We keep hearing the same thing from spectroscopy labs: their samples absorb so strongly that an ordinary 10 mm cell reads black, and diluting them changes the chemistry. I'd like us to make a short-path cuvette, 0.1 mm light path, that comes apart so it can be wiped clean between samples. Readings should be within 8% of a hundredth of the 10 mm value. A sample is one drop, never more than 12 µL. They work from 400 to 3,400 nm and want at least 75% of the light through the empty cell. Samples are in water, ethanol, acetone or chloroform, cleaning includes dilute bleach, and the cell sees 4 to 60 °C.

It has to go in the clamp holder they already own. That takes a closed cell 45 mm long, 12 mm wide and 3.25 mm thick, give or take 0.1 mm on each, stands it upright on a short end and grips it with 2 to 5 N. The beam is up to 4 mm across, on the cell's centreline, 8.5 mm above the end it stands on. A few instruments have it at 15 mm; a packing block under the cell is fine for those. The sample must not run out while the cell is upright, and people should be able to open and close it with their fingers, no tools.

Figure on 500 sets a year. I want a set to cost us no more than €60 to make, so spend the money where the light goes and nowhere else.

## Design

**What 8% means at 0.1 mm**

Absorbance is proportional to path, so 8% is 0.008 mm. Everything that sets the gap between two windows has to fit inside that: flatness, depth, bending under the holder's spring, and any liquid trapped where the parts meet. I give the dry glass 0.005 mm either way and keep 0.003 mm for the liquid film.

The other loads are small. The spring gives 5 N at most, and the liquid column is at most a few centimetres high. The solvents matter more: acetone and chloroform attack most adhesives and many elastomers, and anything that swells changes the path.

**What the windows are made of**

Ordinary optical glass goes dark before 3,400 nm, and common fused silica has a water band near 2,700 nm. Calcium fluoride passes the whole range, but it is soft and cleaves, which is poor in a part wiped after every sample. I choose infrared-grade quartz glass, low in hydroxyl, for everything. It takes all the listed solvents and dilute bleach. With one grade throughout, nothing strains with temperature.

An empty cell has four air-to-glass surfaces. At an index of 1.46 each reflects 3.5%, so 0.965⁴ = 87% gets through before absorption in the glass.

**Where the 0.1 mm comes from**

The simplest layout is two plain plates with a spacer between them. A polymer foil is cheap, but foil is commonly sold to about a tenth of its thickness, and 0.010 mm is already more than the whole allowance.

A loose quartz frame would be accurate but can't be handled. With a 10 mm opening in a 12 mm width, its side rails are 1 mm wide and 0.1 mm thick. A touch of 0.1 N on the end, 15 mm from the far side of the opening, gives 1.5 N·mm on two rails: 1.5 / (2 × 1 × 0.1² / 6) = 450 MPa. Quartz glass breaks at around 50 MPa.

Gluing that frame to a plate cures the handling but puts a glue line in contact with chloroform.

So I sink a shallow well into one solid plate, the body, and lay a flat plate, the cover, over it. The body's top face around the well is the land, and the cover stops on it. The land's height over the well's floor is the light path. Only quartz touches the sample. The price is a recessed floor that must be polished with a small pad.

**The size and place of the well**

The well is 10 x 10 mm with R1 corners. Its area is 99.1 mm², so it holds 9.9 µL and leaves about 2 µL of a 12 µL drop to spill over the land and carry the air out. An 11 mm square would take all 12 µL and leave side lands only 0.5 mm wide. At 10 mm the side lands are 1 mm, or 0.9 mm inside the rim's chamfer.

Going smaller runs into the polishing pad. It needs about 1 mm along each wall to turn in, so I hold the optical tolerance only over the middle 8 x 8 mm. A 6 mm well would leave 4 mm of good floor for a 4 mm beam, with no room for misalignment. This is also where the cost target bites: holding the floor right up to the wall would pay for polishing in places the beam never crosses.

The well starts 5 mm from one short end. With that end down, good floor runs from 6 to 14 mm up, and the beam at 8.5 mm uses 6.5 to 10.5 mm. A 5 mm packing block puts the well's centre exactly on the 15 mm beam. The remaining 30 mm of plate is where fingers hold the cell, away from the window.

**Sharing out 3.25 mm**

The holder fixes the outline at 45 x 12 mm and the sum of the two thicknesses. Equal plates of 1.625 mm would work, but the body has the well ground into it and carries the land, so I want it stiffer. I make it 2 mm, which is (2 / 1.625)³ = 1.9 times as stiff, and the cover 1.25 mm.

The cover must still not bow into the well. Take the worst case, all 5 N on the middle of the window. For a 10 mm square supported at its rim the sag is 0.0116 F a² / D, with D = 12 N·m at 1.25 mm: 0.0005 mm. The 1.9 mm floor adds less than 0.0002 mm. A 0.5 mm cover would sag 0.0075 mm and spend nearly the whole allowance.

The dry 0.005 mm is split as 0.0035 mm for the floor (depth, wedge and form together) and 0.00075 mm each for the flatness of the land and the cover's underside.

**Liquid as seal**

There is no gasket. The wetted gap holds the sample by capillary pressure, 2γ/h. For water that is 2 × 0.072 / 0.0001 = 1,440 Pa, against 147 Pa for a column from the top of the well to the bottom end, 15 mm. Chloroform is the hard case: 540 Pa against 219 Pa. It still holds, with much less in hand.

The film on the land lifts the cover, so it has to thin out. Treating the closed face as a strip 12 mm wide and 45 mm long, water under 2 N thins to 0.003 mm in μLb³ / (2Fh²), about 2 seconds. That fits the allowance, provided the sample carries no grit.

The same film makes opening awkward. At 0.003 mm it pulls with 48 kPa over the whole closed face, 530 mm² with the well's liquid, about 25 N if someone lifts the cover straight off. So the user eases the cover a few millimetres along, which gives a fingertip an overhanging end, and then peels it up from that end. Under rinse water the outer meniscus disappears and so does most of the pull.

To close, the user holds the cover by the end away from the well, rests its other short edge on the land beyond the well, and lowers it from a slant. The air is swept out ahead of the liquid. I considered locating pins or a stepped rim, but pins need holes ground for them and a rim stands in the way of lapping the land flat. Both plates share one outline, so flush edges show that they are square, and the holder keeps them so.

**Making 500 sets**

Both plates are cut from quartz sheet with a diamond saw and ground to outline. The upright corners are R0.5 and the rims have 0.1 mm chamfers, against chipping. The edges stay as ground: frosted, easier to grip, and free of polishing cost.

The well is ground with a fine diamond pin, and its R1 corners admit a 2 mm polishing pad. The floor is polished first with cerium oxide. The land is polished last on a flat lap, which brings the depth down to the path, so nothing may stand above the land. The cover is a plain plate, polished on both faces. All optical faces are brought to Ra 0.01 µm.

Nothing is bought in except the sheet. Each set is washed and dried, the cover is laid on, and the empty gap is measured by interference fringes. Then come transmission and an upright test with water. The plates are dried and packed apart.

**Check against the brief**

- Path within 8%: the dry gap meets it over the middle 8 x 8 mm, at 5%, or just under 6% with the clamp's bending. With the film it comes to 8%, with nothing spare; to be tested wet.
- One drop of 12 µL at most: met at the nominal depth, with 10.2 µL between the well's floor and the cover, lifted 0.003 mm by the film, and 1.3 µL in the film over the land. At the widest wet gap, 0.108 mm, the two take the whole 12 µL, so that case is to be tested for bubbles.
- 400 to 3,400 nm, 75% through: 87% after reflections; absorption in the glass at the long end is to be tested.
- Solvents and bleach: met, all wetted faces are quartz. Hot alkali and hydrofluoric acid are ruled out.
- 4 to 60 °C: met for the cell itself, with one glass and no glued joint; missed with acetone, which boils at 56 °C. How long chloroform, and acetone short of boiling, last in it when warm is to be tested. A question for the buyer, to be answered before release: can acetone samples always be read below 56 °C? If not, they need a second cell, fused round the edge and stoppered, which can't be opened for wiping: under this loose cover, acetone vapour at 60 °C stands 14 kPa above the air outside and pushes with 1.4 N over the well, too much for a seal when the spring may give only 2 N. How that second cell is filled, rinsed and stoppered has still to be worked out, and the model doesn't have it.
- Holder: met, against 0.1 mm either way, with the edges squared: 45 x 12 mm, each held to 0.02 mm, and 3.16 to 3.34 mm thick when dry, with both plates at their limits. The body's thickness is held to 0.05 mm either way. The same on the cover would let a wet film put the thickest pair 0.003 mm over, so the cover is held to 0.04 mm, which gives 2.05 + 1.29 + 0.003 = 3.343 mm wet, for a slightly narrower band in grinding.
- Beam at 8.5 mm: met, with 0.5 mm of good floor below it. At 15 mm: met on a 5 mm block.
- No running out upright: holds by calculation; to be tested, chloroform first.
- Opening and closing by hand: to be tested. Opening is the doubtful half: the cover is stiff, so lifting it at one end in air still takes about half of the 25 N. If fingers can't free it under rinse water either, the body needs a finger notch in its rim at the end away from the well, which isn't in the model yet.
- €60 a set: not costed; the sheet, grinding, polishing and measuring have to be priced for 500 sets a year before release. Frosted edges, a plain cover, no locating features and the limited floor zone all serve it.

The weak spots are the open edge, through which volatile solvents evaporate, so they must be read at once; a cover that can skate until it is clamped; and a bubble if the drop is too small.

design.py (build123d, millimetres) builds the pieces and their assembly, and ends with product, the parts list, where each made piece names the folder of its shop programs. Its other words: bodies: what moves as one, the first standing still; joints: a tree, each at 0 in the pose drawn; after: joints that move first; holds_by: the pair that keeps a setting, or hand, or load; loose: taken away before the rest moves; stops: copies that meet at the end of a range; order: each copy with the way it comes from, and how far; show: about six seconds of the product at work; yearly: how many are made in a year; spec: the ratings, loads, sizes and flows of such a product; turn: leaves its place by turning; tolerances: datums, sizes and fits that matter, by piece.

FILE: design.py
"""Demountable quartz cuvette: a solid body with a 10 uL well, 0.1 mm deep, and a loose cover."""

from build123d import *


LENGTH = 45
WIDTH = 12
BODY_T = 2
COVER_T = 1.25
CORNER_R = 0.5
EDGE = 0.1  # chamfer against chipping
OUTLINE_TOL = 0.02  # on the ground length and width
BODY_TOL = 0.05  # on the thickness
COVER_TOL = 0.04  # on the thickness; narrower, so that the wet film still fits the holder
POLISH_RA = 0.01  # micrometres, on all four window faces and the land

# Well: its floor is one window, and the land round it is the cover's seat
# It is sunk in the solid, with no glue at the sample or in the path; a bonded frame can't be lapped to depth here
PATH = 0.1  # from floor to land
WELL = 10
WELL_R = 1
WELL_FROM_END = 5
WELL_X = LENGTH / 2 - WELL_FROM_END - WELL / 2  # stood on this end, the window takes a beam 8.5 high
FLOOR = BODY_T - PATH

# The path's tolerance is shared by the land, the cover's seat and the floor
PATH_TOL = 0.005
FLOOR_TOL = 0.0035  # depth, wedge and form together, from the land, over the middle 8 x 8
FLATNESS = (PATH_TOL - FLOOR_TOL) / 2  # over the whole land and over the underside of the cover

# The cover lies on the bench beside the body
COVER_X = 6
COVER_Y = -20.5
LIFT = 10

# The hand lifts the cover at a slant, rests its short edge on the land beyond the well and lowers it, which sweeps the air out
HEEL = (COVER_X + LENGTH / 2 - EDGE, COVER_Y, 0)
SLANT = 25
CARRY = Vector(-COVER_X, -COVER_Y, BODY_T)
CLEAR = 8  # carried so far, the cover is still beside the body
GRIP = (COVER_X - LENGTH / 2 + 4, COVER_Y - WIDTH / 2, COVER_T / 2)  # across the long edges, at the end away from the well
CLAMP_N = 5  # the spring of the user's holder


def plate(thickness):
    """A polished window with ground, chamfered edges."""
    with BuildPart() as window:
        with BuildSketch():
            RectangleRounded(LENGTH, WIDTH, CORNER_R)
        extrude(amount=thickness)
        chamfer(window.faces().filter_by(Plane.XY).edges(), EDGE)
    return window.part


def make_body():
    with BuildPart() as body:
        add(plate(BODY_T))
        with BuildSketch(Plane.XY.offset(BODY_T)):
            with Locations((WELL_X, 0)):
                RectangleRounded(WELL, WELL, WELL_R)
        extrude(amount=-PATH, mode=Mode.SUBTRACT)
    return body.part


def make_cover():
    return plate(COVER_T)


if __name__ == "__main__":
    assembly = Compound(children=[
        Location((0, 0, 0)) * make_body(),  # Body-1
        Location((COVER_X, COVER_Y, 0)) * make_cover(),  # Cover-1
    ])


def drawing(thickness, thickness_tol, seat, *windows):
    """Datum A is the face at z = seat, on which the plates meet; its band about itself is its flatness."""
    return {"general": "ISO 2768-f", "datums": [[0, 0, seat], [0, -WIDTH / 2, thickness / 2], [LENGTH / 2, 0, thickness / 2]],
            "features": [{"at": [0, 0, seat], "place": FLATNESS / 2, "ra": POLISH_RA},
                         {"at": [0, 0, thickness - seat], "place": thickness_tol, "ra": POLISH_RA},
                         *windows,
                         {"at": [0, WIDTH / 2, thickness / 2], "place": OUTLINE_TOL},
                         {"at": [-LENGTH / 2, 0, thickness / 2], "place": OUTLINE_TOL}]}


SEAT = ["Cover-1", "Body-1"]

product = {
    "name": "Demountable quartz cuvette, 10 uL, 0.1 mm path",
    "yearly": 500,
    # The quartz is of infrared grade (low hydroxyl); the ground edges and the well's wall are frosted
    "pieces": {
        "Body": {"folder": "body", "material": "quartz glass", "finish": "clear"},
        "Cover": {"folder": "cover", "material": "quartz glass", "finish": "clear"},
    },
    "bodies": {"body": ["Body-1"], "cover": ["Cover-1"]},
    "joints": [{"name": "cover", "type": "turn-slide", "on": "body", "moves": "cover", "at": HEEL, "axis": tuple(CARRY.normalized()), "about": [0, 1, 0],
                "range": {"turn": [0, SLANT], "slide": [0, CARRY.length]}, "after": {"cover.turn": SLANT, "cover.slide": CARRY.length},
                "loose": True, "holds_by": "hand"}],
    "stops": [{"joint": "cover.turn", "at": 0, "between": SEAT}],
    "order": [
        {"put": ["Body-1"]},
        {"put": ["Cover-1"], "from": [0, 0, 1], "travel": LIFT},
    ],
    "show": [
        {"move": {"cover.turn": SLANT, "cover.slide": CLEAR}, "seconds": 0.8},
        {"move": {"cover.slide": CARRY.length}, "seconds": 0.8},
        {"move": {"cover.turn": 0}, "seconds": 1.5},
        {"move": {"cover.turn": 0}, "seconds": 1},
        {"move": {"cover.turn": SLANT}, "seconds": 0.8},
        {"move": {"cover.slide": CLEAR}, "seconds": 0.6},
        {"move": {"cover.turn": 0, "cover.slide": 0}, "seconds": 0.7},
    ],
    "tolerances": {
        "Body": drawing(BODY_T, BODY_TOL, BODY_T, {"at": [WELL_X, 0, FLOOR], "place": FLOOR_TOL, "ra": POLISH_RA}),
        "Cover": drawing(COVER_T, COVER_TOL, 0),
    },
    "spec": {
        "size": [LENGTH + COVER_X, WIDTH - COVER_Y, BODY_T],  # lying open, side by side
        "grams": 3.8,
        "wetted": SEAT,
        "meets": ["water", "ethanol", "bleach", "acetone", "chloroform"],
        "range_c": [4, 60],
        "loads": [{"on": copy, "newtons": CLAMP_N, "way": [0, 0, -1]} for copy in SEAT],
        "acts": [
            {"act": "pipette the sample into the well", "mate": "tip 10", "hold": "Body-1", "at": [WELL_X, 0, FLOOR],
             "by": ["nothing: the tip stays off the floor"], "curve": [[0, 0], [LIFT, 0]], "source": "worked"},
            {"act": "thin pick", "joint": "cover.turn", "from": 0, "to": SLANT, "grip": "Cover-1", "at": GRIP,
             "hold": "Body-1", "by": [], "curve": [[0, 0.008], [SLANT, 0.007]], "source": "worked"},
            {"act": "rest the cover's short edge on the land", "joint": "cover.slide", "from": 0, "to": CARRY.length, "grip": "Cover-1", "at": GRIP,
             "hold": "Body-1", "by": [], "curve": [[0, 0.001], [CARRY.length, 0.001]], "source": "worked"},
            {"act": "lower the cover onto the land", "joint": "cover.turn", "from": SLANT, "to": 0, "grip": "Cover-1", "at": GRIP,
             "hold": "Body-1", "by": [SEAT, "back pressure"], "curve": [[SLANT, -0.007], [1, -0.008], [0, 0.5]], "source": "estimated"},
            {"act": "clamp the closed cell in its holder", "mate": "demountable cell holder", "grip": "Body-1", "at": [-LENGTH / 2, 0, BODY_T / 2],
             "by": ["the holder's spring"], "curve": [[0, 0], [1, 2], [LENGTH, 2]], "source": "estimated"},
            {"act": "peel the cover up about its short edge", "joint": "cover.turn", "from": 0, "to": SLANT, "grip": "Cover-1", "at": GRIP,
             "hold": "Body-1", "by": [SEAT, "suction"], "curve": [[0, 1], [2, 0.05], [SLANT, 0.007]], "source": "estimated"},
        ],
    },
}
